**Kick-off: self-driving scrubber for hard floors**

Our cleaning contractors can't staff night shifts in shops, clinics and offices. They need a robot that sweeps up coarse dirt, scrubs, picks up the dirty water and dust-mops, on its own, among people. We plan 2,000 a year.

**Room and mass**
- Passes a 700 mm gap and turns on the spot in a 900 mm aisle.
- At most 620 mm high, to park under counters.
- At most 80 kg dry.

**Work**
- Cleaning path at least 450 mm; at least 1,000 m² an hour, before overlaps.
- Travels at 1 m/s or more.
- Carries 22 L of fresh water, 15 L of dirty water and 1 L of coarse debris.
- Suction up to 15 kPa.
- 4.5 hours of scrubbing on a charge, at a mean draw of 230 W.

**Floors and safety**
- With both tanks full: ramps of 5 degrees and door sills of 4 mm.
- When the stop button is pressed at full speed on a level floor, it halts within 0.7 m. It also holds on the ramp.
- It must notice people, low objects, overhangs and stairs. It will be assessed to IEC 63327.
- Water, detergent and grit reach everything near the floor.

**Must fit**
- Our existing charging dock: two sprung pads, 142 mm between centres, 180 mm above the floor, 29.2 V and 12 A.

**Users**
- Cleaners empty, rinse and change everything that gets dirty, daily, without tools.

**Making**
We assemble in-house and have our own sheet-metal and machine shops. Regular suppliers do wire forms, castings, forgings, rubber, plastics by most processes, extrusions, turned parts, welding, coatings and electronics.

The designer's answer:

**What the brief means in loads**

- Mass: I plan 70 kg dry. With both tanks full it is 70 + 22 + 15 = 107 kg.
- Ramp: 107 × 9.81 × sin 5° = 92 N. I allow 60 N more for cleaning drag.
- Area: 1,000 m²/h on a 520 mm path needs 0.53 m/s.
- Width: a 700 mm gap with 60 mm a side to steer in leaves a 580 mm body.

**Getting dirt and water off the floor**

1. **Two rollers, not a disc.** One 520 mm disc takes 520 mm of the robot's length and can't lift coarse dirt. Two 68 mm rollers, 84 mm apart, take 152 mm. The front one is tufted nylon. It sweeps dirt up a rubber lip and a curved shroud and throws it into a tray ahead. The rear one is microfibre and is wetted by ten 1 mm jets.

2. **Suction nozzle ahead of the wheels, not a squeegee at the tail.** The nozzle stands 92 mm from the axle. A squeegee 310 mm behind it would slip sideways 3.4 times as far in a turn, and the wheels would run in dirty water. The nozzle floats 6 mm on three springs. Its lips hang 2 mm below the rollers, so a flat floor always loads them.

3. **Roller drive.** Each roller has an 80 W, 2,250 rpm motor on top of the deck and a 14 to 42 tooth belt, which gives 750 rpm. About 8 kg of deck rests on two rollers: 39 N × 0.5 friction × 0.034 m = 0.7 N·m each, against 0.9 rated. Each drive spindle runs in two sealed 6001 bearings.

4. **Deck on parallel links.** A single 90 mm arm would tilt the deck 12.7° over the 20 mm drop, and one roller would hang 84 × sin 12.7° = 18 mm below the other. Two parallelograms keep it level. A pin lets it roll 3° each way. A worm gearmotor lifts it with a 15 mm crank: 80 N × 0.015 m = 1.2 N·m, against 4 rated. The worm holds it without current. Lowered, the deck rests on the floor by its own weight.

5. **Dust mop behind the wheels.** A 540 mm pad hangs on two loose rods and is lifted by a second gearmotor of the same type.

**Keeping the drive wheels on the ground**

6. **Sprung drive wheels.** Small front wheels stand 57 mm ahead of the axle and 0.5 mm off the floor; castors follow behind. On a 4 mm sill the front wheels raise the axle by 3.5 × 261 / 318 = 2.9 mm, and rigid drive wheels would hang in the air. Mine drop 6 mm on 16 mm posts, pushed by two 91 N springs each. With water aboard they bear on an upper stop on level floor, so the body doesn't bob. Dry and with the deck lowered, the springs may lift it slightly off that stop.

7. **Posts.** If the drive wheels carry everything, each takes 525 N, 46 mm outboard of its posts. That is 12 N·m a post. At its foot, tapped M8, the section modulus is 377 mm³, which gives 32 MPa.

8. **Hub motors.** (92 + 60) N / 2 × 0.075 m = 5.7 N·m each, against 8 rated and 15 peak. At 153 rpm they give 1.2 m/s. Spring-applied brakes of 5 N·m a wheel work when power is cut.

**Where 37 litres go**

9. **Waste tank in front, fresh tank behind.** The dry centre of mass is estimated 34 mm behind the axle. A full fresh tank in front would bring it to (70 × 34 − 22 × 71) / 92 = 9 mm, and the castors would hardly touch. With 15 L of waste there it stays 15 mm behind. The suction hose also runs straight up from the nozzle.

10. **Tank walls.** Both are rotationally moulded HDPE, as they are closed hollows. The waste tank sees 15 kPa, 1.35 kN on its 397 × 227 mm rear wall, so its wall is 5.5 mm; the fresh tank's is 3.5 mm. Two standpipes pass right through the waste tank and end under ducts in its lid, so it lifts off two rubber noses without spilling. A float shuts the air path if the level switch fails.

**Frame, covers and how they are made**

- Base plate: 6 mm steel, laser-cut; it takes M5 threads directly. Uprights are 3 mm steel, with clinch nuts where they hold threads. Shelf, bulkhead and top plate are 3 mm aluminium 5052.
- Deck housing: die-cast A380, 3 mm, since lugs, pin ears and motor valley come in one shot. It is drilled and tapped afterwards.
- Deck end plates: 4 mm stainless 430, magnetic for the door catches.
- Shells, lid, nozzle, tray: injection-moulded ABS. At 2,000 a year this beats thermoforming, which would need screw bosses and sensor seats glued in. Shell walls are 3 mm, drafted from the pull.
- Roller doors and belt covers: moulded PA6-GF30; the doors' bearing seats are milled.
- Mop rail, mop carrier, shroud: extruded 6063. Axle blocks: milled 6063.
- Spindles, link shafts, cross pins: turned stainless 303, for the wet.
- Bought: hub motors, castors, front wheels, gearmotors, fan, pump, battery, sensors, drivers, computer, screen.

**Power, senses and stopping**

- The dock's 29.2 V suits a 25.6 V, 42 Ah lithium iron phosphate battery. It is built to order from 56 round cells of 6 Ah, eight in series and seven in parallel. Lying in two rows of 7 × 4, they take 228 × 141 × 130 mm of its 260 × 150 × 145 mm case.
- Motors take at most 58 A through a 60 A fuse and two contactors in series. Each contact of the stop button opens one.
- A lidar looks out of a slot 219 to 256 mm high. Two depth cameras, five line lasers and six ultrasonic sensors are to cover the rest.
- The bumper feels only low things. The ledge above it, with its rubber strip, stands 8 mm further out, so it carries a switch strip.
- Deck and wheel cables have slack loops. The suction hose is corrugated and stretches as the deck sinks.

**Order of assembly**

1. Base plate, posts, wheels with blocks, springs, bridges, castors, front wheels.
2. Cheeks with links, located by dowels.
3. Deck, built on a bench, pinned to the links; then its lift motor.
4. Mop and its lift; pump, valve, contactors, battery and hood.
5. Side frames, lidar band, ledge.
6. Shelf with fan and computer, tail plate, drivers, power board.
7. Front shell, tanks, top plate with lid, rear shell, side shells.

**Daily service.** The lid opens 80° and the waste tank lifts out by two handles. Each roller leaves through a latched door at the end away from its belt. Tray and mop slide out to the right, and the squeegee unhooks.

**Check against the brief**

- 700 mm gap: met, 580 mm wide.
- 900 mm aisle: met. The front corner swings at about 390 mm, a 780 mm circle.
- Height: met, 555 mm of at most 620.
- Dry mass: met, a planned 70 kg of at most 80.
- Path: met, 520 mm of at least 450. About 30 mm along a wall stays uncleaned, as there are no side brushes.
- Area: met; 0.64 m/s gives 1,200 m²/h before overlaps.
- Travel: met, 1 m/s as limited for the stop; the motors could give 1.2.
- Fresh water: not shown. The tank holds 22.0 L to the brim (950 cm² × 23.1 cm = 21.9 L, plus the neck), with nothing in hand for moulding tolerances. It must grow 10 mm taller (0.95 L more) as the top rises for the waste tank.
- Dirty water: missed in use. The tank holds 15.1 L to its roof, but the level switch stops work at about 13.6 L. The tank must grow 30 mm taller and its switch rise as much (3.0 cm × 665 cm² = 2.0 L more, so 15.6 L); the robot then stands 585 mm high. How frames, shells, top plate and lid rise with it has to be worked out.
- Debris: missed. The tray holds 45 × 2.7 × 4.5 cm = 0.55 L. A litre needs 25 mm more depth (45 × 5.2 × 4.5 cm = 1.05 L), which would push bumper and ledge forward. The tray must have it all the same, and the dock contacts move along; the turning circle then stays within 2 × (390 + 25) = 830 mm. How bumper, band and the ledge with its camera are reshaped for it has to be worked out.
- Suction: the fan is rated 15 kPa. The waste tank's flat rear wall, at its new height of 227 + 30 = 257 mm, would bow inwards by about 10 mm as a plate held at its edges (HDPE at 0.9 GPa). It must get moulded ribs and then be tested.
- Run time: met with a new battery. It takes 230 × 4.5 / 25.6 = 40.4 Ah, so 40 Ah would just miss it, with 4.45 h. 42 Ah give 1,075 Wh / 230 W = 4.67 h. Once the battery has lost about 4% of its capacity, it falls short of 4.5 h. Whether an aged battery must still reach that is to be asked of the buyer; if so, it needs an eighth cell in parallel (48 Ah) and a longer case.
- Ramp: torque met. The front wheels first touch the ramp 5 mm past its foot, and the raised front roller, 165 mm ahead of them, then clears by (54 − 170 × tan 5°) × cos 5° − 34 = 5 mm. Grip on a wet ramp is to be tested.
- Sill: travel met. Torque met: at most 525 N × 24 mm = 12.7 N·m a wheel, against 15 peak. Tyre friction of roughly 0.4 to 0.5 is needed, an estimate to be tested on wet floors.
- Stop: to be tested. 10 N·m / 0.075 m = 133 N would stop 107 kg from the motors' 1.2 m/s in 0.58 m once the brakes grip, which leaves 0.1 s for contactors and brakes to act. That is too short to rely on among people, so the wheel driver is set to at most 127 rpm, which is 1 m/s: 107 × 1² / (2 × 133) = 0.40 m, which leaves 0.3 s. The 133 N exceed the ramp's 92 N, so the brakes hold it there if the tyres grip. With a full waste tank it leans on its front wheels from 0.7 m/s² and would tip at about 3.3, so the wheel driver is set to brake at no more than 1.2 m/s²; the spring-applied brakes give 133 / 85 = 1.6. The model below doesn't have this list's changes to tanks, tray, nozzle and bought units yet; these hold up its release.
- Dock: position met, contacts at ±71 mm and 180 mm high. They lie 21 mm behind the robot's foremost edge; whether the pads reach that far over the ledge is to be tested.
- No tools: met for waste tank, rollers, tray and mop. The squeegee needs no tool either, but it sits under the robot; whether it can be hooked on again without propping the robot up is to be tested. Missed for the nozzle, which is screwed in and can only be rinsed in place. Its screws and hose joint must become fastenings that open by hand; how a hand reaches them above the deck, and how the nozzle comes out from under it, has to be worked out.
- Water, detergent and grit: not shown. The bearings are sealed, but the roller motors, the lift gearmotors and the electrical units on the base plate (battery, contactors, fuse, pump, valve and ozone cell) aren't specified so. They must be bought sealed, and the underside tested with spray, detergent and grit.
- IEC 63327 and detection of people, low objects, overhangs and stairs: to be tested, once the sensors' fields of view have been worked out.

design.py (build123d, millimetres) builds the pieces and their assembly, and ends with product, the parts list, where each made piece names the folder of its shop programs. Its other words: bodies: what moves as one, the first standing still; joins: how the copies of a body hold; joints: a tree, each at 0 in the pose drawn; stops: copies that meet at the end of a range; loops: pins that close a linkage; couples: gears, screws, belts and cables; followers: pushed along until they touch; rolls: how it runs on the floor; springs: their two ends; cables: drawn only; order: each copy with the way it comes from, and how far; show: about six seconds of the product at work; along: threaded on before the wire is fixed; yearly: how many are made in a year; spec: the ratings, loads, sizes and flows of such a product; drives: what moves each axis; tools: tool points with their payload; tolerances: datums, sizes and fits that matter, by piece. Part 1 of 5:

FILE: design.py
"""Autonomous floor scrubbing robot. x points to its left, y to its rear, z up."""
import math
from functools import cache

from build123d import *


# ---------------------------------------------------------------- skin
WALL, GAP, DRAFT = 3.0, 0.6, 0.6
SHUT_OFF = 3.2  # degrees from the pull at which a mould's halves shut on each other
WAIST_Y, WAIST_DRAFT = 62, 0.014  # the body's widest line, where the front and rear shells meet
SKIRT_Z, LEDGE_Z, TOP_Z = 41, 92.5, 506
# z: half width, front y, rear y, fullness of the front, fullness of the rear
BODY_ROWS = {40: (270, -313, 319, 2.95, 2.85), 270: (262, -278, 321, 2.8, 2.95), TOP_Z: (240, -245, 321, 2.5, 3.15)}
BROW_FRONT, BROW_FULL, BROW_Z, BROW_DROP = -291, 2.5, 428, 35
WHITE, WHITE_EDGE, BEVEL = 7.0, 2.3, 20  # the white covers stand this far off the black shells; width of their bevel
WHITE_SEAM_Y = -121
# the white covers' upper edge: degrees round the body from the front, height
WHITE_LINE = [(0, 160), (15, 161.5), (25.5, 165), (35, 170.5), (44, 179.5), (49.5, 188), (54, 205), (56.4, 228), (59.6, 280), (65.2, 374), (69.8, 412),
              (77, 436), (88, 450), (100, 461), (112, 469), (119.5, 461), (124.5, 432), (129, 360), (133, 270), (137, 150), (140, 20)]
# apron over the deck and flare over the wheel: rim x, rim y, height at the body, height at the shoulder
APRON = [(0, -322, 131, 107), (100, -318, 132, 107), (178, -310, 133, 107), (215, -303, 133, 107), (243, -292, 134, 107), (265, -273, 134, 108), (279, -244, 135, 113),
         (284.5, -207, 136, 121), (286, -164, 138, 129), (287, -120, 140, 134), (287.5, -88, 141, 132), (287.5, -66, 139, 117), (287.5, -50, 132, 86),
         (287.5, -36, 116, 48), (287.5, -16, 86, -4), (287.5, 12, 42, -70), (287.5, 30, 14, -110)]
APRON_POLE = (0, -60)
ARCH = [(-76, LEDGE_Z, 30), (-38, SKIRT_Z, 12)]
MOP_NOTCH = [(128, SKIRT_Z, 0), (131, 62, 4), (210, 62, 4), (212, SKIRT_Z, 0)]
STRIP_T, STRIP_H = 3, 12.5
EDGE_T, EDGE_H, EDGE_LEAD_X = 1.2, 6, 240  # the switch strip behind the rub strip
PANEL_LINE = [(-97, 178), (-89, 164), (-68, 159), (0, 159), (62, 160), (116, 173), (160, 205), (188, 252), (205, 315), (210, 385), (203, 420), (190, 435), (170, 439),
              (95, 427), (25, 410), (-12, 385), (-31, 355), (-52, 292), (-72, 230), (-88, 199)]
PANEL_T, PANEL_SEAT = 2.5, 2.7
SIDE_HOLE = (108, 446)
SLOT_Z = (219, 256)
SLOT_END = (-117, -104)  # y of the slot's ends, at its floor and its ceiling
FRONT_HEM_Y, REAR_HEM_Y = -92, 262  # where the black shells' lower edges end under the side shells
LIGHT_Z, LIGHT_T, FRONT_LIGHT_Y, REAR_LIGHT_Y = 492.5, 3, -181, 228
# pockets: window centre, turn from the front, window (width, height, radius, tilt), mouth (top width, bottom width, top, bottom, radius, shift), depth
BROW_POCKET = (Vector(0, -261, 468), 0, (98, 20, 9.5, 28), (168, 170, 21, -66, 26, 0), 20)
NOSE_POCKET = (Vector(120.5, -272, 171), 22, (25, 22, 2, 16), (46, 118, 17, -33, 14, 0), 24)
SIDE_POCKET = (Vector(255, -54, 205), 90, (27, 25, 2, 32), (50, 150, 20, -45, 17, 9), 23)
AHEAD_POCKET = (Vector(175, -206, 349), 0, (18, 18, 8.6, 0), (52, 52, 10.7, -10.7, 10.2, -15), 45)
ABEAM_POCKET = (Vector(194, -193, 320), 90, (18, 18, 8.6, 0), (56, 56, 10.7, -10.7, 10.2, 17), 40)
LEDGE_POCKET = (Vector(0, -309, 116), 0, (90, 19, 9.2, -45), (100, 98, 34, -7.5, 13, 0), 16)
LID_RIM, LID_Z, LID_EDGE_Z, LID_CROWN, LID_POWER, LID_LEAN = 4.0, 507, 517.5, 37.5, 2.0, 0.02
LID_SEAM, SEAM_STEP = (143, 121), (4, 3)  # at the middle and at the rim; length and height of its step in the rim
WELL_HALF, WELL_Y, WELL_Z = 122, 184, 528
POCKET_WALL = 2.4
NOSE_NOTCH = [(96.5, 140), (154, 140), (153.5, 158.5, 8), (138, 186, 7), (106.5, 185.5, 5), (97, 160, 8)]
STOP_POCKET = (Vector(0, 309, 444), 180, (64, 56, 27.5, 0), (116, 116, 38, -38, 37, 0), 20)  # a dish for the palm; the rear face and all on it
SWITCH_POCKET = (Vector(0, 312, 382), 180, (36, 36, 17.5, 0), (44, 44, 22, -22, 21, 0), 16)
TAIL_POCKET = (Vector(0, 308, 335), 180, (25, 22, 2, 16), (40, 70, 17, -33, 10, 0), 20)
ASTERN_POCKET = (Vector(116, 303, 234), 180, (18, 18, 8.6, 0), (30, 30, 11, -11, 10.5, 0), 20)
DRAIN_POCKET = (Vector(-160, 278, 150), 180, (34, 34, 16.5, 0), (42, 42, 21, -21, 20, 0), 32)
PANEL_POCKETS = (STOP_POCKET, SWITCH_POCKET, DRAIN_POCKET)
VENT_Z, VENT_HALF, VENT_H = range(120, 191, 14), 45, 5
LED_Z, LED_T, LED_LEAD = (496.8, 501.8), 1.2, (160, 498)  # the tapes lie in rebates of the light strips
SIDE_WINDOWS = [[(-95, 179, 6), (-85, 162.5, 8), (8, 162.5, 5), (6, 205, 10), (-26, 238, 8), (-62, 238, 8)], [(18, 185, 15), (95, 185, 30), (140, 240, 20), (140, 370, 15), (0, 355, 15)]]
SIDE_WELLS, WELL_D = [(-30, 278), (20, 385), (160, 400), (160, 262)], 12  # under the panels
BOSS_D, PILOT_D, SMALL_BOSS_D, SMALL_PILOT_D, LEAD_D, LEAD_L = 8, 3.1, 6.5, 2.3, 4.8, 22
SONAR_D, LASER_HOLE, PANEL_HOLE_D = 14, (15, 12), 22.3
SLOT_WALL = [(22, -184, 40), (40, -190, 20), (54, -200, 8), (266, -102, 0)]  # the back wall of the slot, left half
BAND_REAR_Y, BAND_T, BAND_WAYS = -98, 2.5, [(-45, -160), (45, -160), (0, -238)]
GRILLE_AT, GRILLE_SIZE, GRILLE_PITCH, GRILLE_SLOT = (103, 237.5), (62, 38), (8.6, 4.4), (6, 2.2)
LIDAR_Y, LIDAR_HOLES = -249, 22
CONTACT_X, CONTACT_Z, CONTACT_W, CONTACT_H, CONTACT_Y, CONTACT_SCREW_Y = 71, 176, 32, 8, (-304, -266), -273
CONTACT_RIM, TERMINAL_X, TERMINAL_T = 2, 10, 0.8
HINGE_AXIS, HINGE_X, LID_OPEN = (139, 543), 45, 80
SCREEN_AT, SCREEN_SIZE = (-52, 516), (244, 160, 10)  # under the lid
LID_POSTS, RIB_T = (120, -215), 1.8
COVE = 1.3  # the radius in the covers' inside corners
GATE_TAB_AT, GATE_TAB = Vector(0, 310, 504), (6, 2.2)  # the top panel is gated on a tab that hangs free behind the top plate

# ---------------------------------------------------------------- frame
SHEET, BASE_T, YOKE_T = 3, 6, 4
BASE_Z, SHELF_Z, PLATE_Z = 63, SLOT_Z[1], 501
BAY_Z, TANK_Z, BAND_Z = BASE_Z + BASE_T, SHELF_Z + SHEET, SLOT_Z[0] - BAND_T
FRAME_X, CHEEK_X = 217, 96  # inner faces
FRAME_OUT = FRAME_X + SHEET
NOSE_Y, BULKHEAD_Y, TAIL_Y, ARM_Y = -262, -228, 302.5, -222  # outer faces
CLEARANCE = {2.9: 3.4, 3: 3.4, 3.9: 4.5, 4: 4.5, 5: 5.5, 6: 6.6, 8: 8.4}
EDGE_BREAK = 0.3  # the chamfer on cut edges that a hand meets, where the piece is too long for the tumbler
CLINCH_D, SHELF_TABS = 5.4, (-70, 48, 181)
CHEEK_SCREWS, CHEEK_DOWELS, DOWEL_D, DOWEL_L = (-34, 20), (-22, 8), 4, 8
DOWEL_ZONE = 0.04  # position of the dowel holes, which are reamed through the hardened bushes of a jig
PITCH = {3: 0.5, 4: 0.7, 5: 0.8, 6: 1.0, 8: 1.25}

# ---------------------------------------------------------------- running gear
AXLE_Y, WHEEL_R, WHEEL_X, WHEEL_W, RIM_R = 7, 75, 223, 46, 59
TREADS, RING_SCREWS, RING_R = 24, 5, 51
AXLE_D, AXLE_FLATS = 15, 12
BLOCK_X, BLOCK_L, BLOCK_W, BLOCK_H, BLOCK_GAP, BLOCK_HOLES = 177, 38, 100, 26, 0.6, (11, 14.5)
CLAMP_W, CLAMP_T, BRIDGE_T = 42, 6, 4
# Each drive wheel bears the robot on its upper stop; on two sprung posts it drops, and keeps its grip, while the front wheels climb a step or a ramp
WHEEL_TRAVEL, POST_D, POST_Y, BUSHING_D, BUSHING_L = 6, 16, 33, 28, 70  # LM16LUU
BUSHING_SEAT, POST_WAY_D = 18, POST_D + 1  # the floor of its seat in the block carries the bushing against the bridge
WHEEL_SPRING_Z = BAY_Z + BLOCK_H
BUSHING_Z = WHEEL_SPRING_Z - BUSHING_SEAT
BRIDGE_Z = BUSHING_Z + BUSHING_L
OMNI_AT, OMNI_R, OMNI_W, OMNI_HOLES = (55, -50), 25, 24, (23, 15)  # the front wheels bear the robot when it brakes
OMNI_Z = OMNI_R + 0.5  # clear of the floor by what the tyres give
CASTOR_AT, CASTOR_R, CASTOR_TRAIL, CASTOR_HOLES = (50, 250), 25, 18, 19

# ---------------------------------------------------------------- brush deck; y is measured from its middle
DECK_Y, DECK_HALF, DECK_Z, ROOF_Z, END_T = -173, 260.5, 30, 93.5, 4
END_X = DECK_HALF + END_T
ROLLER_Y, ROLLER_Z, ROLLER_R, ROLLER_L = 42, 54, 34, 520
CORE_D, CORE_T, PLUG_L, PLUG_X = 44, 2.5, 16, 230.3
DOG_D, DOG_FLATS, DOG_L = 16, 12, 14
TUFT_ROWS, TUFT_PITCH, TUFT_LEAD = 4, 6.5, 560
MOTOR_Z, MOTOR_D, MOTOR_L, MOTOR_HOLES, MOTOR_PILOT, BELT_ADJUST = 99, 42, 105, 16, 16, 1
BELT_X, BELT_W, BIG_PULLEY_R, SMALL_PULLEY_R = 268.6, 6, 19.7, 6.3  # HTD 3M, 42 and 14 teeth
BARREL_D, BARREL_X, FLANGE_D, FLANGE_T, FLANGE_HOLES = 34, 248, 47, 2.5, 20  # seats for two 6001 bearings
COVER_H, COVER_R, COVER_TOP_R, COVER_SCREW, COVER_EAR = 14, 27, 15, (16.5, 81.5), (13, 42)
DOOR_R, DOOR_T, DOOR_BLOCK, IDLER_BEARING_X = 35, 2.5, (38, 41, 73, 280), 269
DOOR_PIN, DOOR_MAGNET, TRAY_MAGNET, CATCH_D, CATCH_T = (-76, 35.5), (-74, 76), (-97, 60), 8, 2
LATCH_Z, LATCH_X, LATCH_T, LATCH_RANGE = 42, 267.5, 1.5, (-10.2, 235)
END_SCREWS, CAP_SEAM_Z, DOOR_PANEL = (76, 86.5), 61, (-68, -24, 78, 0.8)
VALLEY = (9, 26, 76)  # half widths at its floor and its top, height of its floor
DECK_FRONT, DECK_REAR = -101, 81
SPRAY_Z, SPRAY_D, SPRAY_BORE, JET_D, SPRAY_FEED_X = 66, 10, 4, 1, -110
NOZZLE_Y, NOZZLE_Z, NOZZLE_HALF, NOZZLE_W, NOZZLE_TOP, NOZZLE_BOSSES, HEM_Z = 88, 30, 258, 10.2, (68, 84), (-190, 0, 190), 42
# The nozzle floats in three hangers; its lips hang 2 below the rollers, so the floor lifts it against its springs
NOZZLE_TRAVEL, NOZZLE_SEAT_Z, HANGER_W, HANGER_Y, HANGER_LEG, HANGER_BEND, HANGER_SCREWS = 6, 80, 28, (63, 96), 47, 97, (7, 70)
SQUEEGEE_WEB, LIP_H, NOTCH_SIZE, NOTCH_PITCH, BEAD, STAY_T = 2, 12, (6, 3), 25, (0.8, 1.5), 3
SHROUD_R, SHROUD_TOP, SHROUD_HALF, SHROUD_SCREWS, SWEEP_LIP = 36, 60, 4.5, (35.5, 54), (-24.5, 21)  # the lip's tip
RAIL_Y, RAIL_T, RAIL_HALF = -112.5, 2, 218
TRAY_X, TRAY_Y, TRAY_Z, TRAY_WALL = (-259, 216.1), (-110.2, -79), (32.05, 78.5), 1.8
BUMPER_Y, BUMPER_CORNER, BUMPER_Z, BUMPER_T, BUMPER_TRAVEL = -144, (226, -123), (41, 84), 2.5, 5
GUIDE_X, GUIDE_Z, GUIDE_L, GUIDE_HOLES, VANE_X, SPRING_SEAT_Y = 80, 62, 13, 15, 140, -137.5

# ---------------------------------------------------------------- lifts
LINK_L, LINK_W, LINK_T, LINK_X, THROW = 90, 18, 4, 88.7, 15
PIVOT_Y, PIVOT_Z = DECK_Y + math.sqrt(LINK_L ** 2 - THROW ** 2), (112, 172)
LINK_ANGLE = math.degrees(math.asin(THROW / LINK_L))
PIN_D, BUSH_D, BUSH_FLANGE, PIN_HALF, SHAFT_HALF, SHAFT_D, SHAFT_FLATS = 8, 10, 3, 95.5, 101, 10, 8.4
ROLL_Z, ROLL_ANGLE, ROLL_PIN_L, ROLL_SPRING_X, EAR_Y = 103, 3, 80, 66, (23, 31.8)
CARRIER_Z, CARRIER_T, CARRIER_X, CARRIER_Y, CARRIER_TAB = 114, 4, 85.4, 35, 22
CRANK_T, CRANK_PIN_D, CRANK_Y, GEARBOX_L, GEARBOX_HOLES = 8, 10, 50.5, 46, [(-12, 14), (-12, -14), (30, 14), (30, -14)]
LIFT_MOTOR = Vector(-24, NOSE_Y + SHEET, PIVOT_Z[1] - (PIN_D + CRANK_PIN_D) / 2)
MOP_Y, MOP_Z, MOP_W, MOP_L, PAD_T = 163, 19, 80, 540, 6
MOP_RAIL_Z, MOP_RAIL_T, MOP_RAIL_HALF, MOP_ROD_X, MOP_RISE, MOP_DROP, YOKE_Z, DETENT_X = 47, 5, 225, 178, 4, 22, 123, -203
MOP_MOTOR = Vector(0, 66, YOKE_Z - CRANK_PIN_D / 2 - THROW)

# ---------------------------------------------------------------- water, air and power
TANK_WALL, WASTE_WALL, TANK_TOP, TANK_PARTING = 3.5, 5.5, 497, 480  # the waste tank bears the fan's 15 kPa
WASTE_BOX, WASTE_MOUTH, FRESH_BOX = (204, -160, 32), (100, -135, -45), (211, 35, 294)
FILLER_AT, FILLER_D, FILLER_BORE, FILLER_H = (-140, 88), 74, 58, 17
SUMPS, SUMP_D, SUMP_DEPTH, OUTLET_D = [(-150, 75), (-150, 215)], 40, 6, 16  # for the pump and for the drain
TANK_FEET = [*SUMPS, *((-x, y) for x, y in SUMPS)]  # the sumps and their blind twins locate the tank in the shelf
TOP_SCREWS = [(165, 190), (70, 270)]
INLET_AT, FAN_AT, PIPE_D, PIPE_BORE, SEAL_D, SEAL_RECESS, SEAL_NOSE = (130, -70), (0, -10), 38, 32, 46, 3, 12
PIPE_Z, PORT_Z = (TANK_Z + SEAL_RECESS, TANK_TOP), 247  # the hose and the fan end at the ports
GASKET_T, WASTE_LID_T, WASTE_LID_BOX, DUCT_L, DUCT_R, DUCT_H, DUCT_WALL = 2, 3, (-112, 159, -145, 19), 100, 23, 12, 2
WASTE_LID_Z, MOUTH_Y = TANK_TOP + GASKET_T, sum(WASTE_MOUTH[1:]) / 2
SPOUT_AT, FLOAT_AT = ((x - math.sqrt(DUCT_L ** 2 - (y - MOUTH_Y) ** 2), MOUTH_Y) for x, y in (INLET_AT, FAN_AT))
CAGE_D, FLOAT_D, FLOAT_SEAT_D, FLOAT_SEAT_Z, FLOAT_TRAVEL, SPOUT_Z, BAFFLE_Z = 46, 38, 28, 494, 45, 480, 466
FLOAT_Z = FLOAT_SEAT_Z - math.sqrt(FLOAT_D ** 2 - FLOAT_SEAT_D ** 2) / 2 - FLOAT_TRAVEL
HANDLE_AT, HANDLE_SPAN, HANDLE_H, HANDLE_W, HANDLE_T, HANDLE_LEG = (170, -55), 92, 28, 20, 4.6, 6
POT_R, POT_Z, POT_EAR_X, FAN_D = 64, 140, 76, 100
BATTERY_BOX, BATTERY_Z, TERMINAL_Y = (130, 146, 296, 145), BAY_Z, 180
HOOD_T, HOOD_Y, HOOD_PAD = 2, (160, 270), (220, 60, 5, 1.5)  # the pad: length, width, thickness, squeeze
# the board's plugs: along it, across it
PLUGS = {"battery": (44, -12), "rear sensors": (54, 16), "drives": (36, -34), "charger": (13, -27), "coil": (-4, -34), "water": (-20, -34), "CAN": (-41, -31), "computer": (-51, -14),
         "bumper": (-54, 8), "levels": (-36, 34), "front light": (-17, 34), "rear light": (0, 34), "stop": (25, 34)}
BOARD_AT, BOARD_SIZE, BOARD_CORNER, BOARD_HOLES, STANDOFF_L = (82, 322), (120, 80, 1.6), 3, (55, 35), 10
BOARD_COVER, BOARD_COVER_WALL, BOARD_COVER_EAR = (130, 92, 29), 2, 71


# ---------------------------------------------------------------- drawing aids
X, Y, Z = Vector(1, 0, 0), Vector(0, 1, 0), Vector(0, 0, 1)
CUT = Mode.SUBTRACT
SIDE, FRONT, PLAN = Plane.YZ, Plane(origin=(0, 0, 0), x_dir=X, z_dir=-Y), Plane.XY


def both(points):
    """Each point and its mirror image on the right side."""
    return [Vector(s * Vector(p).X, Vector(p).Y, Vector(p).Z) for p in points for s in (1, -1)]


def outline(points):
    """A closed wire through corners (u, v) or (u, v, radius)."""
    corners = []
    for k, point in enumerate(points):
        before, here, after = (Vector(*points[i % len(points)][:2]) for i in (k - 1, k, k + 1))
        a, b, radius = (before - here).normalized(), (after - here).normalized(), (*point, 0)[2]
        half = math.radians(a.get_angle(b)) / 2
        leg = radius / math.tan(half)
        corners.append((here + a * leg, here + (a + b).normalized() * (radius / math.sin(half) - radius), here + b * leg) if radius else (here,))
    edges = []
    for corner, following in zip(corners, corners[1:] + corners[:1]):
        edges += [Edge.make_three_point_arc(*corner)] if len(corner) > 1 else []
        edges += [Edge.make_line(corner[-1], following[0])] if (corner[-1] - following[0]).length > 1e-6 else []
    return Wire(edges)


def oblong(u0, u1, v0, v1, radius=0.0):
    return outline([(u0, v0, radius), (u1, v0, radius), (u1, v1, radius), (u0, v1, radius)])


def slab(plane, wire, start, end):
    """The outline, drawn on the plane, from start to end along the plane's normal."""
    with BuildPart() as block:
        extrude(plane.offset(start) * Face(wire), end - start, plane.z_dir, clean=False)
    return block.solid()


def brick(x0, x1, y0, y1, z0, z1, radius=0.0):
    return slab(PLAN, oblong(min(x0, x1), max(x0, x1), min(y0, y1), max(y0, y1), radius), z0, z1)


def rod(at, way, diameter, length, draft=0.0):
    """A cylinder from a point along a way; with draft it widens as it goes."""
    plane = Plane(origin=at, z_dir=way)
    if draft:
        return Solid.make_cone(diameter / 2, diameter / 2 + length * math.tan(math.radians(draft)), length, plane)
    return Solid.make_cylinder(diameter / 2, length, plane)


def tube(at, way, outer, inner, length):
    with BuildPart() as sleeve:
        with BuildSketch(Plane(origin=at, z_dir=way)):
            Circle(outer / 2)
            Circle(inner / 2, mode=CUT)
        extrude(amount=length)
    return sleeve.solid()


def turned(profile, axis=Axis.Z):
    """A round piece from its corners (radius, position along the axis)."""
    across = Z if axis.direction != Z else X
    with BuildPart() as piece:
        with BuildSketch(Plane(origin=(0, 0, 0), x_dir=across, z_dir=across.cross(axis.direction))):
            Polygon(*profile, align=None)
        revolve(axis=axis)
    return piece.solid()


def tapered(plane, wire, start, end, draft=DRAFT):
    """The outline from start to end along the plane's normal, narrowing as it goes."""
    face = plane.offset(start) * Face(wire)
    if face.normal_at().dot(plane.z_dir) * (end - start) < 0:
        face = -face
    return Solid.extrude_taper(face, plane.z_dir * (end - start), draft)


def hull_of(a, ra, b, rb):
    """The outline round two circles."""
    a, b = Vector(*a), Vector(*b)
    way = (b - a).normalized()
    turn = math.degrees(math.acos((ra - rb) / (b - a).length))
    left, right = way.rotate(Axis.Z, turn), way.rotate(Axis.Z, -turn)
    return Wire([Edge.make_three_point_arc(a + left * ra, a - way * ra, a + right * ra), Edge.make_line(a + right * ra, b + right * rb),
                 Edge.make_three_point_arc(b + right * rb, b + way * rb, b + left * rb), Edge.make_line(b + left * rb, a + left * ra)])


def mirrored_outline(half):
    """A symmetric outline from the corners of its +u half."""
    return outline([*half, *((-u, *rest) for u, *rest in half[::-1])])


def facing(point, way):
    """The place whose +z points along the way."""
    return Plane(origin=point, z_dir=way).location


def copies(piece, places):
    return [place * piece for place in places]


def flipped(shape):
    return shape.mirror(Plane.YZ)


def edges_at(shape, axis, level):
    """The edges that lie flat at one level along an axis."""
    return [edge for edge in shape.edges() if all(abs(edge.position_at(t).dot(axis) - level) < 0.01 for t in (0, 0.3, 1))]


def coved(hollow):
    """The hollow of a cover, its roof's edges rounded."""
    return hollow.fillet(COVE, hollow.faces().sort_by(Axis.Z)[-1].edges())


def rooted(hollow):
    """The hollow of a cover, rounded where seats, wells and pockets leave its wall."""
    hollow = one(hollow)
    return hollow.fillet(COVE, [edge for face in hollow.faces() for root in face.inner_wires() for edge in root.edges()])


def one(shape):
    """The largest solid of a result."""
    return max(shape.solids(), key=lambda solid: solid.volume)


def spline(points, closed=False):
    return Edge.make_spline(points, periodic=closed, parameters=list(range(len(points) + closed)))


def between(rows, at):
    """The row at a fractional index, on a smooth curve through the rows."""
    k = min(int(at), len(rows) - 2)
    t = at - k
    a = rows[k - 1] if k else [2 * p - q for p, q in zip(rows[0], rows[1])]
    d = rows[k + 2] if k + 2 < len(rows) else [2 * p - q for p, q in zip(rows[-1], rows[-2])]
    span = [math.dist(p, q) for p, q in ((a, rows[k]), (rows[k], rows[k + 1]), (rows[k + 1], d))]
    out = []
    for p, q, r, s in zip(a, rows[k], rows[k + 1], d):
        rate = [(q - p) / span[0], (r - q) / span[1], (s - r) / span[2]]
        m0, m1 = ((rate[i] * span[i + 1] + rate[i + 1] * span[i]) / (span[i] + span[i + 1]) * span[1] for i in (0, 1))
        out.append((1 + 2 * t) * (1 - t) ** 2 * q + t * (1 - t) ** 2 * m0 + t * t * (3 - 2 * t) * r + t * t * (t - 1) * m1)
    return out


def stations(rows, step):
    """Rows at even steps along their curve, mirrored about the first row."""
    rows = [(-row[0], *row[1:]) for row in rows[:0:-1]] + list(rows)
    fine = [between(rows, k / 100) for k in range(50 * (len(rows) - 1), 100 * (len(rows) - 1) + 1)]
    out, run = [fine[0]], 0.0
    for a, b in zip(fine, fine[1:]):
        run += math.dist(a, b)
        if run >= step:
            out, run = out + [b], run - step
    return [(-row[0], *row[1:]) for row in out[:0:-1]] + out


# ---------------------------------------------------------------- sheet metal; the inside of every bend has a radius of one thickness
K_FACTOR = 0.38


def flap(start, end, angle, length, flaps=(), corner=3):
    """A flange on an edge of its parent; a positive angle folds it toward the parent's normal."""
    return Vector(*start), Vector(*end), angle, length, flaps, corner


def unfold(thickness, plane, face, flaps, flat=PLAN):
    """The flat panels (place in the piece, place in the blank, face) and the bends between them."""
    panels, bends, radius = [(plane, flat, face)], [], thickness
    for start, end, angle, length, children, corner in flaps:
        span = (end - start).length
        if face.is_inside((start + end) / 2 + Z.cross((end - start) / span) * 0.2):
            start, end = end, start
        root, flat_root = (Plane(origin=p.from_local_coords(start), x_dir=p.from_local_coords(end) - p.from_local_coords(start), z_dir=p.z_dir) for p in (plane, flat))
        axis = Axis(root.from_local_coords((0, 0, thickness + radius if angle > 0 else -radius)), root.x_dir * math.copysign(1, angle))
        allowance = math.radians(abs(angle)) * (radius + K_FACTOR * thickness)
        section = Face(Wire.make_polygon([root.from_local_coords((u, 0, w)) for u, w in ((0, 0), (span, 0), (span, thickness), (0, thickness))]))
        bends.append((Solid.revolve(section, abs(angle), axis), flat_root, span, allowance, angle))
        turn = Axis((0, 0, 0), axis.direction)
        child = Plane(origin=axis.position + (root.origin - axis.position).rotate(turn, abs(angle)), x_dir=root.x_dir, z_dir=root.z_dir.rotate(turn, abs(angle)))
        tip = 0 if children else corner
        more = unfold(thickness, child, Face(outline([(0, 0), (span, 0), (span, length, tip), (0, length, tip)])), [flap((0, length), (span, length), *c) for c in children],
                      Plane(origin=flat_root.from_local_coords((0, allowance)), x_dir=flat_root.x_dir, z_dir=Z))
        panels, bends = panels + more[0], bends + more[1]
    return panels, bends


def folded(blank, holes=()):
    """A sheet piece from its blank (thickness, plane, face, flaps) and its drilled holes."""
    panels, bends = unfold(*blank)
    with BuildPart() as piece:
        add([*(Solid.extrude(plane * face, plane.z_dir * blank[0]) for plane, _, face in panels), *(bend[0] for bend in bends)])
        if holes:
            add([bore(*hole) for hole in holes], mode=CUT)
    return one(piece.part)


def pierced(wire, *windows):
    return (Face(wire).cut(*(Face(w) for w in windows)) if windows else Face(wire)).face()


def ring_at(u, v, diameter):
    return Wire.make_circle(diameter / 2, Plane(origin=(u, v, 0)))


def bore(at, way, diameter, depth, kind="plain"):
    """A plain, tapped, reamed or sunk hole; a sunk one takes an ISO 10642 head."""
    hole = rod(at, way, diameter, depth)
    if kind == "sunk":
        head = sunk_diameter(diameter)
        hole += Solid.make_cone(head / 2, diameter / 2, (head - diameter) / 2, Plane(origin=at, z_dir=way))
    return hole


def sunk_diameter(clearance):
    return round(2.24 * math.floor(clearance) + 0.1, 1)


# ---------------------------------------------------------------- the skin, from which all covers are cut
UNROLL = 5.0  # mm round the body for a degree


def body_row(z):
    weights = [math.prod((z - other) / (level - other) for other in BODY_ROWS if other != level) for level in BODY_ROWS]
    return [sum(w * row[i] for w, row in zip(weights, BODY_ROWS.values())) for i in range(5)]


def row_radius(row, turn, depth):
    half, front, rear, full_front, full_rear = row
    s, c = math.sin(math.radians(turn)), math.cos(math.radians(turn))
    reach, n = (WAIST_Y - front, full_front) if c > 0 else (rear - WAIST_Y, full_rear)
    return (abs(s / (half - depth)) ** n + abs(c / (reach - depth)) ** n) ** (-1 / n)


def brow_row():
    half, _, rear, _, full_rear = BODY_ROWS[TOP_Z]
    return half, BROW_FRONT, rear, BROW_FULL, full_rear


def crease_z(turn):
    t = min(max((abs(turn) - 26) / 50, 0), 1)
    return BROW_Z - 1.5 * BROW_DROP * t ** 3 * (4 - 3 * t)


def on_skin(turn, z, depth=0.0):
    """The point of the black skin at so many degrees from the front, depth below its face."""
    radius = row_radius(body_row(z), turn, depth)
    rise = max((z - crease_z(turn)) / (TOP_Z - crease_z(turn)), 0)
    radius += (row_radius(brow_row(), turn, depth) - row_radius(BODY_ROWS[TOP_Z], turn, depth)) * (0.6 * rise + 0.4 * rise * rise)
    return Vector(radius * math.sin(math.radians(turn)), WAIST_Y - radius * math.cos(math.radians(turn)), z)


def reach_skin(point, way, depth=0.0):
    """Where a line from an inner point meets the skin."""
    near, far = 0.0, 450.0
    for _ in range(24):
        middle = (near + far) / 2
        here = point + way * middle
        face = on_skin(math.degrees(math.atan2(here.X, WAIST_Y - here.Y)), here.Z, depth)
        near, far = (middle, far) if math.hypot(here.X, here.Y - WAIST_Y) < math.hypot(face.X, face.Y - WAIST_Y) else (near, middle)
    return point + way * near


def turns(first):
    return [first + 7.5 * k for k in range(48)]


def drafted(point, way):
    """Leans a black shell in from the waist, toward the way in which its mould opens."""
    run = point.Y - WAIST_Y
    return point - X * (math.copysign(WAIST_DRAFT, point.X) * way * run * math.exp(-(run / 70) ** 2))


def ring(height, depth):
    return Wire([spline([drafted(on_skin(turn, height(turn), depth), -1) for turn in turns(-180)], closed=True)])


@cache
def skin(depth):
    """The body with its brow, depth below the black face: a loft up to the crease and another above it."""
    low, high = 10, TOP_Z + 14
    lower = [ring(lambda turn: low + (crease_z(turn) - low) * k / 4, depth) for k in range(5)]
    upper = [ring(lambda turn: high + (crease_z(turn) - high) * k / 3, depth) for k in range(4)]
    return Solid(Shell([Face(lower[0]), *Shell.make_loft(lower).faces(), *Shell.make_loft(upper).faces(), Face(upper[0])])).fix()


@cache
def hull(depth, rear=False):
    """The body without its brow, for the white covers and the rear shell."""
    def point(turn, z):
        radius = row_radius(body_row(z), turn, depth)
        return drafted(Vector(radius * math.sin(math.radians(turn)), WAIST_Y - radius * math.cos(math.radians(turn)), z), rear)
    return Solid.make_loft([Wire([spline([point(turn, z) for turn in turns(0 if rear else -180)], closed=True)]) for z in range(10, 531, 130)])


def boss(seat, way, outer, *steps):
    """A boss from its seat into a wall, with a hole in steps (diameter, depth, draft)."""
    return rod(seat, way, outer, steps[-1][1] + 8, DRAFT).cut(*(rod(seat, way, d, depth, -draft) for d, depth, draft in steps))


def screw_steps(depth):
    """In a tall boss the screw passes through a wide lead before it bites."""
    return [(LEAD_D, LEAD_L, DRAFT)] * (depth > LEAD_L + 8) + [(PILOT_D, depth, 0)]


def skin_bosses(piece, depth, middle):
    """The bosses of a piece's screws, from their seats to its wall; middle: the body half a wall deep."""
    return [one(boss(seat, way, BOSS_D, *screw_steps((reach_skin(seat, way, depth) - seat).length - 1.5)) & middle) for seat, way in threads_in(piece)]


def well(seat, way, wall):
    """The recess for a screw that holds a cover from outside; seat lies on the frame."""
    return rod(seat + way * (WALL - wall), way, WELL_D + 1.6 * wall, 75, 1)


def both_sides(shape):
    return [shape, flipped(shape)]


@cache
def white_line():
    """Stations along the white edge: degrees, height, and the same a bevel's width further in."""
    rows, out = stations([(turn * UNROLL, z) for turn, z in WHITE_LINE], 18), []
    for k, (run, z) in enumerate(rows):
        a, b = rows[max(k - 1, 0)], rows[min(k + 1, len(rows) - 1)]
        along = Vector(b[0] - a[0], b[1] - a[1]).normalized() * BEVEL
        out.append((run / UNROLL, z, (run + along.Y) / UNROLL, z - along.X))
    return out


def bevel_cutter(wall, first, last):
    wires = []
    for turn, z, inner_turn, inner_z in white_line():
        if first <= turn <= last:
            edge, crease = on_skin(turn, z, -WHITE_EDGE + wall * 2 / 3), on_skin(inner_turn, inner_z, -WHITE + wall)
            out = Vector(edge.X + crease.X, edge.Y + crease.Y - 2 * WAIST_Y).normalized() * 16
            a, b = edge + (edge - crease) * 0.3, crease + (crease - edge) * 0.35
            wires.append(Wire.make_polygon([a, b, b + out, a + out]))
    return Solid.make_loft(wires)


def apron(wall, wanted):
    """The ledge and the wheel's flare between two stations: a sloping top, a round shoulder and an upright rim."""
    wires, pole = [], Vector(*APRON_POLE)
    for x, y, top, shoulder in stations(APRON, 15):
        if wanted(x, y):
            way = (Vector(x, y) - pole).normalized()
            root, rim = reach_skin(pole + Z * top, way, -WHITE), Vector(x, y, shoulder)
            slope = (rim - root).normalized()
            normal = way * -slope.Z + Z * slope.dot(way)
            root, corner = root - normal * wall, rim - normal * wall
            corner += slope * (((rim - way * wall) - corner).dot(way) / slope.dot(way))
            start, leg = root - slope * (9 / slope.dot(way)), 8 - wall
            inner, foot = start - way * 12, corner.Z - 150
            corners = [corner - Z * leg, Vector(corner.X, corner.Y, foot), Vector(inner.X, inner.Y, foot), inner, start, corner - slope * leg]
            wires.append(Wire([*(Edge.make_line(p, q) for p, q in zip(corners, corners[1:])), Edge.make_bezier(corners[-1], corner, corners[0])]))
    return Solid.make_loft(wires)


def pocket_plane(pocket):
    """The upright plane at a pocket's window and the tilted plane of the window itself, their normals pointing out."""
    centre, turn, (_, _, _, tilt), _, _ = pocket
    upright = Plane(origin=centre, x_dir=X.rotate(Axis.Z, turn), z_dir=(-Y).rotate(Axis.Z, turn))
    return upright, Plane(origin=centre, x_dir=upright.x_dir, z_dir=upright.z_dir.rotate(Axis((0, 0, 0), upright.x_dir), tilt))


def funnel(pocket, wall=0.0):
    _, _, (width, height, radius, _), (top_w, bottom_w, top, bottom, round_, shift), depth = pocket
    upright, window = pocket_plane(pocket)
    w, grow = wall * 0.7, wall * 1.25
    floor = oblong(-width / 2 - w, width / 2 + w, -height / 2 - w, height / 2 + w, radius + w)
    mouth = outline([(shift + s * (span / 2 + grow), v, round_ + grow) for s, span, v in
                     ((-1, bottom_w, bottom - grow), (1, bottom_w, bottom - grow), (1, top_w, top + grow), (-1, top_w, top + grow))])
    return Solid.make_loft([window.offset(-wall) * floor, upright.offset(depth) * mouth], ruled=True)


def window_cutter(pocket, margin, pull):
    """The opening in a pocket's floor, drawn along the mould's pull."""
    _, _, (width, height, radius, _), _, _ = pocket
    face = pocket_plane(pocket)[1] * Face(oblong(-width / 2 + margin, width / 2 - margin, -height / 2 + margin, height / 2 - margin, max(radius - margin, 1)))
    return Solid.extrude(face.translate(pull * 1.5), pull * -7)


def laser_hole(pocket, pull):
    """It takes the pilot of a line laser."""
    wide, high = LASER_HOLE
    face = pocket_plane(pocket)[1] * Face(oblong(-wide / 2, wide / 2, -high / 2, high / 2, 1))
    return Solid.extrude(face.translate(pull * 1.5), pull * -7)


def white_edge(first, last):
    points = [on_skin(turn, z, -WHITE_EDGE / 2) for turn, z, _, _ in white_line() if first <= turn <= last]
    return [Vector(p.Y, p.Z) for p in points]


def closed_by(curve, corners):
    """A spline closed by straight edges and rounded corners."""
    ends = [tuple(curve[-1])[:2], *corners, tuple(curve[0])[:2]]
    chord = (curve[0] + curve[-1]) / 2
    return Wire([Edge.make_spline(curve), *(e for e in outline(ends).edges() if (e.position_at(0.5) - chord).length > 1e-4)])


# ---------------------------------------------------------------- ledge
def ledge_outline(low=LEDGE_Z):
    edge = white_edge(14, 59)
    return slab(SIDE, closed_by(edge, [(edge[-1].X, low), (-380, low), (-380, WHITE_LINE[0][1] - 4)]), -340, 340) & brick(-350, 350, -390, WHITE_SEAM_Y - GAP / 2, 0, 400)


@cache
def ledge_body(wall):
    return one((hull(-WHITE + wall) & brick(-330, 330, -380, WHITE_SEAM_Y + 5 + wall, 70 - wall, 260 + wall)) - bevel_cutter(wall, -62, 62)) + apron(wall, lambda x, y: y < WHITE_SEAM_Y + 30)


def hump_face(depth=0.0):
    """The face of the white rims that rise round the two laser pockets."""
    return hull(-WHITE_EDGE + depth).rotate(Axis((0, -280, 186), X), -4.5)


def hump_outline(inset=0.4):
    return slab(FRONT, outline(NOSE_NOTCH).offset_2d(-inset), 200, 350)


@cache
def make_ledge():
    hump = hump_outline() & hump_face()
    with BuildPart() as ledge:
        add(ledge_body(0) & ledge_outline())
        add(ledge_body(WALL), mode=CUT)
        add([*both_sides(hump - hump_face(POCKET_WALL)), *both_sides(funnel(NOSE_POCKET, POCKET_WALL) & hump)])
        add(both_sides(funnel(NOSE_POCKET, POCKET_WALL) & ledge_body(1) & ledge_outline()))
        add(funnel(LEDGE_POCKET, POCKET_WALL) & ledge_body(WALL / 2))
        fillet(ledge.edges(Select.NEW), 1.2)  # the pocket's root
        add([*both_sides(funnel(NOSE_POCKET)), funnel(LEDGE_POCKET)], mode=CUT)
        add([*both_sides(laser_hole(NOSE_POCKET, -Y)), window_cutter(LEDGE_POCKET, 2.5, -Y)], mode=CUT)
        add(rod((EDGE_LEAD_X, -330, LEDGE_Z + STRIP_H / 2), Y, 3.5, 50), mode=CUT)  # for the switch strip's lead
        add(skin_bosses("Ledge", -WHITE + WALL, ledge_body(WALL / 2)))
    return one(ledge.part)


def round_rim(section):
    """A section (out, up) that runs round the ledge's rim."""
    rim = [Vector(x, y) for x, y, _, _ in stations(APRON, 15) if y < WHITE_SEAM_Y + 30]
    out = [(p - Vector(*APRON_POLE)).normalized() for p in rim]
    with BuildPart() as strip:
        add(Solid.make_loft([Wire.make_polygon([p + n * u + Z * (LEDGE_Z + v) for u, v in section]) for p, n in zip(rim, out)]))
        split(bisect_by=Plane(origin=Y * (WHITE_SEAM_Y - GAP / 2), z_dir=-Y))
    return one(strip.part)


def edge_section(play):
    low, high, out = (STRIP_H - EDGE_H) / 2 - play, (STRIP_H + EDGE_H) / 2 + play, EDGE_T + play / 2
    return [(0.03, high), (out - 0.3, high), (out, high - 0.6), (out, low + 0.6), (out - 0.3, low), (0.03, low)]


@cache
def make_rub_strip():
    """It is the robot's foremost edge, so it is a safety edge: a touch anywhere closes the switch strip in its groove."""
    return round_rim([(0.03, 0), (STRIP_T - 1.2, 0), (STRIP_T, 2.5), (STRIP_T, STRIP_H - 2.5), (STRIP_T - 1.2, STRIP_H), (0.03, STRIP_H), *edge_section(0.3)])


def make_switch_strip():
    return round_rim(edge_section(0))


# ---------------------------------------------------------------- side shells and their panels
def panel_prism(grow):
    line = Edge.make_spline([Vector(*p) for p in PANEL_LINE], periodic=True)
    points = [line.position_at(k / 80) + line.tangent_at(k / 80).cross(Z) * grow for k in range(80)]
    return slab(SIDE, Wire([spline(points, closed=True)]), 150, 340)


def side_outline():
    edge = white_edge(50, 140)
    hem = [(-200, 0), (400, 0), (400, SKIRT_Z), *ARCH[::-1], (-200, LEDGE_Z)]
    return one(slab(SIDE, closed_by(edge, [(edge[-1].X, 0), (edge[0].X, 0)]), 100, 340) - slab(SIDE, outline(hem), 90, 350) - brick(0, 350, -300, WHITE_SEAM_Y + GAP / 2, -10, 400))


def side_seats():
    return [Vector(FRAME_OUT, y, z) for y, z in SIDE_WELLS]


@cache
def side_body(wall):
    flank = hull(-WHITE + wall) & brick(120 - wall, 330, WHITE_SEAM_Y - 5 - wall, 340, 25 - wall, 500 + wall)
    flank = one(flank - bevel_cutter(wall, 46, 140)) + apron(wall, lambda x, y: x > 0 and y > WHITE_SEAM_Y - 40)
    flank -= panel_prism(GAP / 2 + wall) - hull(-WHITE + PANEL_SEAT + wall * 0.9)
    return one(flank.cut(*(well(seat, X, wall) for seat in side_seats())))


@cache
def make_left_shell():
    with BuildPart() as shell:
        add(side_body(0) & side_outline())
        add(rooted(side_body(WALL)), mode=CUT)
        fillet(edges_at(shell, X, FRAME_OUT + WALL), COVE)  # the wells' floors
        add([slab(SIDE, outline(window), 200, 300) for window in SIDE_WINDOWS], mode=CUT)  # under the panel
        add([rod((200, *SIDE_HOLE), X, 7, 100), *(rod(seat - X * 5, X, CLEARANCE[4], 10) for seat in side_seats())], mode=CUT)
    return one(shell.part)


def mop_notch():
    return slab(SIDE, outline([(MOP_NOTCH[0][0] - 3, 20), *MOP_NOTCH[1:3], (MOP_NOTCH[3][0] + 2, 20)]), 90, 350)


@cache
def make_right_shell():
    with BuildPart() as shell:
        add(make_left_shell())
        add(mop_notch(), mode=CUT)  # the mop slides out here
    return flipped(one(shell.part))


MAGNET_X = FRAME_OUT + WALL + 2.25  # just clear of the screw heads in the wells


@cache
def panel_body(wall):
    return hull(-WHITE + wall) - funnel(SIDE_POCKET, wall)


@cache
def make_left_panel():
    tips = [Vector(MAGNET_X, y, z) for y, z in SIDE_WELLS]
    with BuildPart() as panel:
        add(panel_body(0) & panel_prism(-GAP / 2))
        add(rooted(panel_body(PANEL_T)), mode=CUT)
        add(laser_hole(SIDE_POCKET, X), mode=CUT)
        add([one(boss(tip, X, 8.2, (6.05, 3, 0), (5.7, (reach_skin(tip, X, -WHITE + PANEL_T) - tip).length - 0.8, DRAFT)) & panel_body(PANEL_T / 2)) for tip in tips])  # magnet posts
    return one(panel.part)


@cache
def make_right_panel():
    return flipped(make_left_panel())


# ---------------------------------------------------------------- black shells and lights
def front_outline(top=TOP_Z):
    (low, high), (low_y, high_y) = SLOT_Z, SLOT_END
    corners = [(-380, high), (high_y, high, 3), (low_y, low + 0.3), (FRONT_HEM_Y, low + 0.3), (-30, 392, 60), (WAIST_Y - GAP / 2, 432), (WAIST_Y - GAP / 2, top), (-380, top)]
    return slab(SIDE, outline(corners), -340, 340)


def sonar_hole(pocket, depth=POCKET_WALL + 1):
    plane = pocket_plane(pocket)[1]
    return rod(plane.origin + plane.z_dir, -plane.z_dir, SONAR_D, depth + 1)

def abeam_back(wall):
    """Behind a sideways sonar port: a wedge that runs forward into the wall, so that the core can leave."""
    centre, _, (_, height, _, _), (mouth, _, top, _, _, shift), depth = ABEAM_POCKET
    rings = []
    for x, rear, half in ((centre.X - wall, centre.Y + height / 2 + wall, height / 2 + wall), (centre.X + depth, centre.Y + shift + mouth / 2 + wall * 1.25, top + wall)):
        corners = [(-250, centre.Z - half - 1, 0), (rear, centre.Z - half, half - 0.6), (rear, centre.Z + half, half - 0.6), (-250, centre.Z + half + 1, 0)]
        rings.append(Plane(origin=(x, centre.Y, 0), x_dir=Y.rotate(Axis.Z, -DRAFT), z_dir=X.rotate(Axis.Z, -DRAFT)) * outline([(y - centre.Y, z, r) for y, z, r in corners]))
    return Solid.make_loft(rings, ruled=True)


@cache
def front_body(wall):
    thin = wall * POCKET_WALL / WALL
    return skin(wall).cut(funnel(BROW_POCKET, thin), *both_sides(funnel(AHEAD_POCKET, thin)), *both_sides(abeam_back(thin) if wall else funnel(ABEAM_POCKET)))


def led_lead(way):
    return rod((LED_LEAD[0], WAIST_Y, LED_LEAD[1]), Y * way, 3.5, 360)


def led_pad(way):
    return tuple(round(v, 1) for v in reach_skin(Vector(LED_LEAD[0], WAIST_Y, LED_LEAD[1]), Y * way, -LED_T / 2))


@cache
def make_front_shell():
    with BuildPart() as shell:
        add(front_body(0) & front_outline())
        add(front_body(WALL), mode=CUT)
        add([window_cutter(BROW_POCKET, 3, -Y), *both_sides(sonar_hole(AHEAD_POCKET)), *both_sides(sonar_hole(ABEAM_POCKET))], mode=CUT)
        add(led_lead(-1), mode=CUT)  # behind the light strip
        add(skin_bosses("Front shell", WALL, skin(WALL / 2)))
    return one(shell.part)


def band_outline(top=SLOT_Z[0]):
    return slab(SIDE, outline([(-380, 149), (-290, 151), (-160, 171, 40), (BAND_REAR_Y, 200), (BAND_REAR_Y, top), (-380, top)]), -340, 340)


def slot_wall_line(back):
    """The slot's back wall seen from above, moved back by so much."""
    half = [(x, y + back, r) for x, y, r in SLOT_WALL]
    return [(-x, y, r) for x, y, r in half[::-1]] + half


def grille_pins():
    (x0, z0), (wide, high), (step_x, step_z), (length, width) = GRILLE_AT, GRILLE_SIZE, GRILLE_PITCH, GRILLE_SLOT
    spots = [((i + row % 2 / 2) * step_x, row * step_z) for row in range(-3, 4) for i in range(-4, 4)]
    (xa, ya, _), (xb, yb, _) = SLOT_WALL[2:]
    pins = []
    for dx, dz in spots:
        if math.hypot(dx / wide, dz / high) < 0.46:
            y = ya + (yb - ya) * (x0 + dx - xa) / (xb - xa)
            pins.append(slab(FRONT, oblong(x0 + dx - length / 2, x0 + dx + length / 2, z0 + dz - width / 2, z0 + dz + width / 2, width / 2), -y - 8, -y + 4))
    return pins


def contact_window():
    """The opening for a contact, with the rebate round it."""
    half, low, high = CONTACT_W / 2 + 0.3, CONTACT_Z - 0.3, CONTACT_Z + CONTACT_H + 0.3
    rim = slab(FRONT, oblong(CONTACT_X - half - CONTACT_RIM, CONTACT_X + half + CONTACT_RIM, low - CONTACT_RIM, high + CONTACT_RIM, 2.5), -CONTACT_SCREW_Y, 340)
    return brick(CONTACT_X - half, CONTACT_X + half, -340, CONTACT_SCREW_Y - 6, low, high) + (rim - skin(1))


def nose_notches():
    return both_sides(slab(FRONT, outline(NOSE_NOTCH), 200, 350))


@cache
def make_band():
    """The band under the lidar slot, with the slot's floor and back wall."""
    low, high = SLOT_Z
    wall = Solid.make_loft([PLAN.offset(z) * outline(slot_wall_line(lean) + slot_wall_line(3.4 - lean)[::-1]) for z, lean in ((low - 1, 0), (high - 0.2, 0.55))], ruled=True)
    with BuildPart() as band:
        add(skin(0) & band_outline())
        add(coved(one(skin(WALL) & brick(-340, 340, -380, 0, 100, BAND_Z))), mode=CUT)
        add((wall & skin(WALL + 0.3)).cut(*grille_pins(), *(flipped(pin) for pin in grille_pins())))
        fillet([foot for foot in band.edges(Select.NEW) if foot.length > 5], COVE)
        add([*nose_notches(), *both_sides(contact_window())], mode=CUT)
        add([rod(seat, Z, BOSS_D, BAND_Z + 1 - seat.Z, DRAFT) for seat, _ in threads_in("Band") if seat.Z < BAND_Z])  # for the contacts
        add(both_sides(tapered(PLAN, oblong(CONTACT_X - RIB_T / 2, CONTACT_X + RIB_T / 2, -310, CONTACT_SCREW_Y), CONTACT_Z + CONTACT_H + 1, BAND_Z + 1, -DRAFT) & skin(WALL / 2)))  # gussets
        add([rod(seat, Z, PILOT_D, BAND_Z - seat.Z) for seat, _ in threads_in("Band") if seat.Z < BAND_Z], mode=CUT)
        add([rod(seat - Z * 10, Z, SMALL_BOSS_D, 9, DRAFT) for seat, _ in threads_in("Band") if seat.Z > BAND_Z])  # for the lidar
        add([rod(seat, -Z, SMALL_PILOT_D, 11) for seat, _ in threads_in("Band") if seat.Z > BAND_Z], mode=CUT)
        add([*(bore(*hole) for hole in holes_in("Band")), *(rod((x, y, BAND_Z - 1), Z, 16, 5) for x, y in BAND_WAYS)], mode=CUT)
    return one(band.part)


def rear_outline(top=TOP_Z):
    return slab(SIDE, outline([(WAIST_Y + GAP / 2, 440), (190, 434, 30), (228, 290), (REAR_HEM_Y, SKIRT_Z), (380, SKIRT_Z), (380, top), (WAIST_Y + GAP / 2, top)]), -340, 340)


@cache
def rear_body(wall):
    thin = wall * POCKET_WALL / WALL
    pockets = [funnel(pocket, thin) for pocket in (*PANEL_POCKETS, TAIL_POCKET)] + both_sides(funnel(ASTERN_POCKET, thin))
    return hull(wall, True).cut(*pockets, *(well(at + way * WALL, -way, wall) for at, way, _, _ in holes_in("Rear shell")))


@cache
def make_rear_shell():
    with BuildPart() as shell:
        add(rear_body(0) & rear_outline())
        add(rooted(rear_body(WALL)), mode=CUT)
        fillet([edge for edge in edges_at(shell, Y, TAIL_Y + WALL) if edge.length > 30], COVE)  # the wells' floors
        fillet([edge for pocket in PANEL_POCKETS for edge in shell.faces().sort_by_distance(pocket[0])[0].edges()], COVE)  # the pockets' floors
        add([*(rod(pocket[0] + Y, -Y, PANEL_HOLE_D, 6) for pocket in PANEL_POCKETS), laser_hole(TAIL_POCKET, Y), *both_sides(sonar_hole(ASTERN_POCKET))], mode=CUT)
        add([slab(FRONT, oblong(-VENT_HALF, VENT_HALF, z, z + VENT_H, VENT_H / 2), -340, -305) for z in VENT_Z], mode=CUT)
        add([led_lead(1), *(bore(*hole) for hole in holes_in("Rear shell"))], mode=CUT)
    return one(shell.part)


def light_outline(end_y, way):
    """A light strip narrows toward its ends by the draft."""
    tip = on_skin(90 + 90 * way, TOP_Z, -LIGHT_T).Y + way * 2
    lean = abs(tip - end_y) * math.tan(math.radians(DRAFT))
    return slab(SIDE, outline([(end_y, TOP_Z - lean), (end_y + way * 3, LIGHT_Z + lean, 8), (tip, LIGHT_Z), (tip, TOP_Z)]), -340, 340)


def light_rebate(end_y, way):
    """The room for the tape; it deepens toward the ends by the draft."""
    tip = on_skin(90 + 90 * way, TOP_Z, -LIGHT_T).Y + way * 2
    low, lean = LED_Z[0] - 0.2, abs(tip - end_y) * math.tan(math.radians(DRAFT))
    return slab(SIDE, outline([(end_y - way, TOP_Z + 1), (end_y - way, low - lean), (tip, low), (tip, TOP_Z + 1)]), -340, 340)


@cache
def make_front_light():
    with BuildPart() as light:
        add(skin(-LIGHT_T) & light_outline(FRONT_LIGHT_Y, -1))
        add(skin(-0.05), mode=CUT)
        add(skin(-LED_T - 0.15) & light_rebate(FRONT_LIGHT_Y, -1), mode=CUT)
    return one(light.part)


@cache
def make_rear_light():
    with BuildPart() as light:
        add(hull(-LIGHT_T, True) & light_outline(REAR_LIGHT_Y, 1))
        add(hull(-0.05, True), mode=CUT)
        add(hull(-LED_T - 0.15, True) & light_rebate(REAR_LIGHT_Y, 1), mode=CUT)
    return one(light.part)


def led_tape(body, end_y, way):
    """Stuck on the outside of the shell, it shines outward through the light strip."""
    with BuildPart() as tape:
        add(body(-LED_T) & brick(-300, 300, end_y + way * 6, way * 340, *LED_Z))
        add(body(-0.05), mode=CUT)
    return one(tape.part)


def make_front_leds():
    return led_tape(skin, FRONT_LIGHT_Y, -1)


def make_rear_leds():
    return led_tape(lambda depth: hull(depth, True), REAR_LIGHT_Y, 1)


def window_face(pocket):
    _, _, (width, height, radius, _), _, _ = pocket
    return Face(oblong(-width / 2 + 1, width / 2 - 1, -height / 2 + 1, height / 2 - 1, max(radius - 1, 1.5)))


def brow_window_blank():
    return 1, PLAN, window_face(BROW_POCKET), []


def ledge_window_blank():
    return 1, PLAN, window_face(LEDGE_POCKET), []


def laser_window_blank():
    return 1, PLAN, window_face(NOSE_POCKET), []


def make_brow_window():
    return folded(brow_window_blank())


def make_ledge_window():
    return folded(ledge_window_blank())


def make_laser_window():
    return folded(laser_window_blank())


def contact_line():
    return oblong(-CONTACT_W / 2, CONTACT_W / 2, CONTACT_Y[0] - CONTACT_SCREW_Y, CONTACT_Y[1] - CONTACT_SCREW_Y, 2)


def terminal_holes():
    """The inner one takes the charging lead's ring terminal."""
    return [(Vector(s * TERMINAL_X, 0, 0), Z, 4, CONTACT_H, "tapped") for s in (1, -1)]


def make_contact():
    with BuildPart() as contact:
        extrude(Face(contact_line()), CONTACT_H, Z)
        with Locations((0, 0, CONTACT_H)):
            Hole(CLEARANCE[4] / 2)
        add([bore(*hole) for hole in terminal_holes()], mode=CUT)
    return contact.part


# ---------------------------------------------------------------- lid and top panel
def dome_z(x, y):
    half, front, rear, full_front, full_rear = brow_row()
    blend = 0.5 + 0.5 * math.tanh((y - WAIST_Y) / 40)
    reach, n = (WAIST_Y - front if y < WAIST_Y else rear - WAIST_Y), full_front + (full_rear - full_front) * blend
    out = (abs(x / half) ** n + abs((y - WAIST_Y) / reach) ** n) ** (1 / n)
    return LID_EDGE_Z + LID_CROWN * (1 - out ** LID_POWER) * (1 - LID_LEAN * y / 300)


@cache
def cap(wall, rear=False):
    """The domed top with its bevelled rim."""
    sections = []
    for y in range(-320, 361, 40):
        crown = [Vector(x, y, dome_z(x, y) - wall) for x in range(-270, 271, 45)]
        feet = [Vector(p.X, y, 420) for p in (crown[-1], crown[0])]
        sections.append(Wire([spline(crown), *Wire.make_polygon([crown[-1], *feet, crown[0]], close=False).edges()]))
    rings = [Wire([spline([on_skin(turn, TOP_Z, -LID_RIM + wall + (z - LID_Z) / 4) + Z * (z - TOP_Z) for turn in turns(0 if rear else -180)], closed=True)]) for z in (470 - wall, 570)]
    return Solid.make_loft(rings, ruled=True) & Solid.make_loft(sections)


def dome_bosses(piece, outer, pilot):
    return [rod(seat, Z, outer, dome_z(seat.X, seat.Y) - WALL / 2 - seat.Z, DRAFT) - rod(seat, Z, pilot, dome_z(seat.X, seat.Y) - WALL - 1 - seat.Z) for seat, _ in threads_in(piece)]


def seam_side(way, shift):
    middle, end = (y + way * GAP + shift for y in LID_SEAM)
    half = brow_row()[0] + 40
    end += (end - middle) * ((half / brow_row()[0]) ** 2 - 1)
    corners = [(half, end), (half, way * 390), (-half, way * 390), (-half, end)]
    return Wire([Edge.make_three_point_arc((-half, end), (0, middle), (half, end)), *Wire.make_polygon(corners, close=False).edges()])


def lid_side(way):
    """All that lies before (-1) or behind (1) the cross seam, above the rim; at the rim the top panel steps under the lid."""
    long, high = SEAM_STEP
    step = LID_Z + high - way * GAP / 2
    return slab(PLAN, seam_side(way, -long), LID_Z, step) + slab(PLAN, seam_side(way, 0), step, 620)


def lid_ribs():
    """They spread the hinges' moment: two along from each hinge, and one across."""
    low, row, half = HINGE_AXIS[1] - 0.5, HINGE_AXIS[0] + sum(y for _, y in LEAF_SPOTS) / len(LEAF_SPOTS), RIB_T / 2
    along = [oblong(s * HINGE_X + x - half, s * HINGE_X + x + half, SCREEN_AT[0] + SCREEN_SIZE[1] / 2 + 6, HINGE_AXIS[0] - 6) for s in (1, -1) for x, _ in LEAF_SPOTS[:2]]
    across = oblong(-WELL_HALF + 12, WELL_HALF - 12, row - half, row + half)
    return [tapered(PLAN, rib, low, low + 15, -1) & cap(WALL / 2) for rib in (*along, across)]


@cache
def make_lid():
    posts = both([(*LID_POSTS, LID_Z)])
    with BuildPart() as lid:
        add(cap(0) & lid_side(-1))
        add(coved(one(cap(WALL))), mode=CUT)
        add(dome_bosses("Lid", SMALL_BOSS_D, SMALL_PILOT_D))  # for the screen and the hinges
        add(lid_ribs())
        add([rod(seat, Z, SMALL_PILOT_D, 7) for seat, _ in threads_in("Lid")], mode=CUT)
        add([one(boss(p, Z, BOSS_D, (4, dome_z(p.X, p.Y) - WALL - 1.5 - p.Z, DRAFT)) & cap(WALL / 2)) for p in posts])  # they rest on the buffers
    return one(lid.part)


def hinge_well(wall):
    """The recess into which the lid's rear edge swings."""
    floor = PLAN.offset(WELL_Z - wall) * Face(oblong(-WELL_HALF - wall, WELL_HALF + wall, 90, WELL_Y + wall, 10 + wall))
    well = Solid.extrude_taper(floor, Z * 45, -20)
    return well.fillet(COVE + wall, edges_at(well, Z, WELL_Z - wall))


@cache
def top_body(wall):
    return cap(wall, True) - hinge_well(wall)
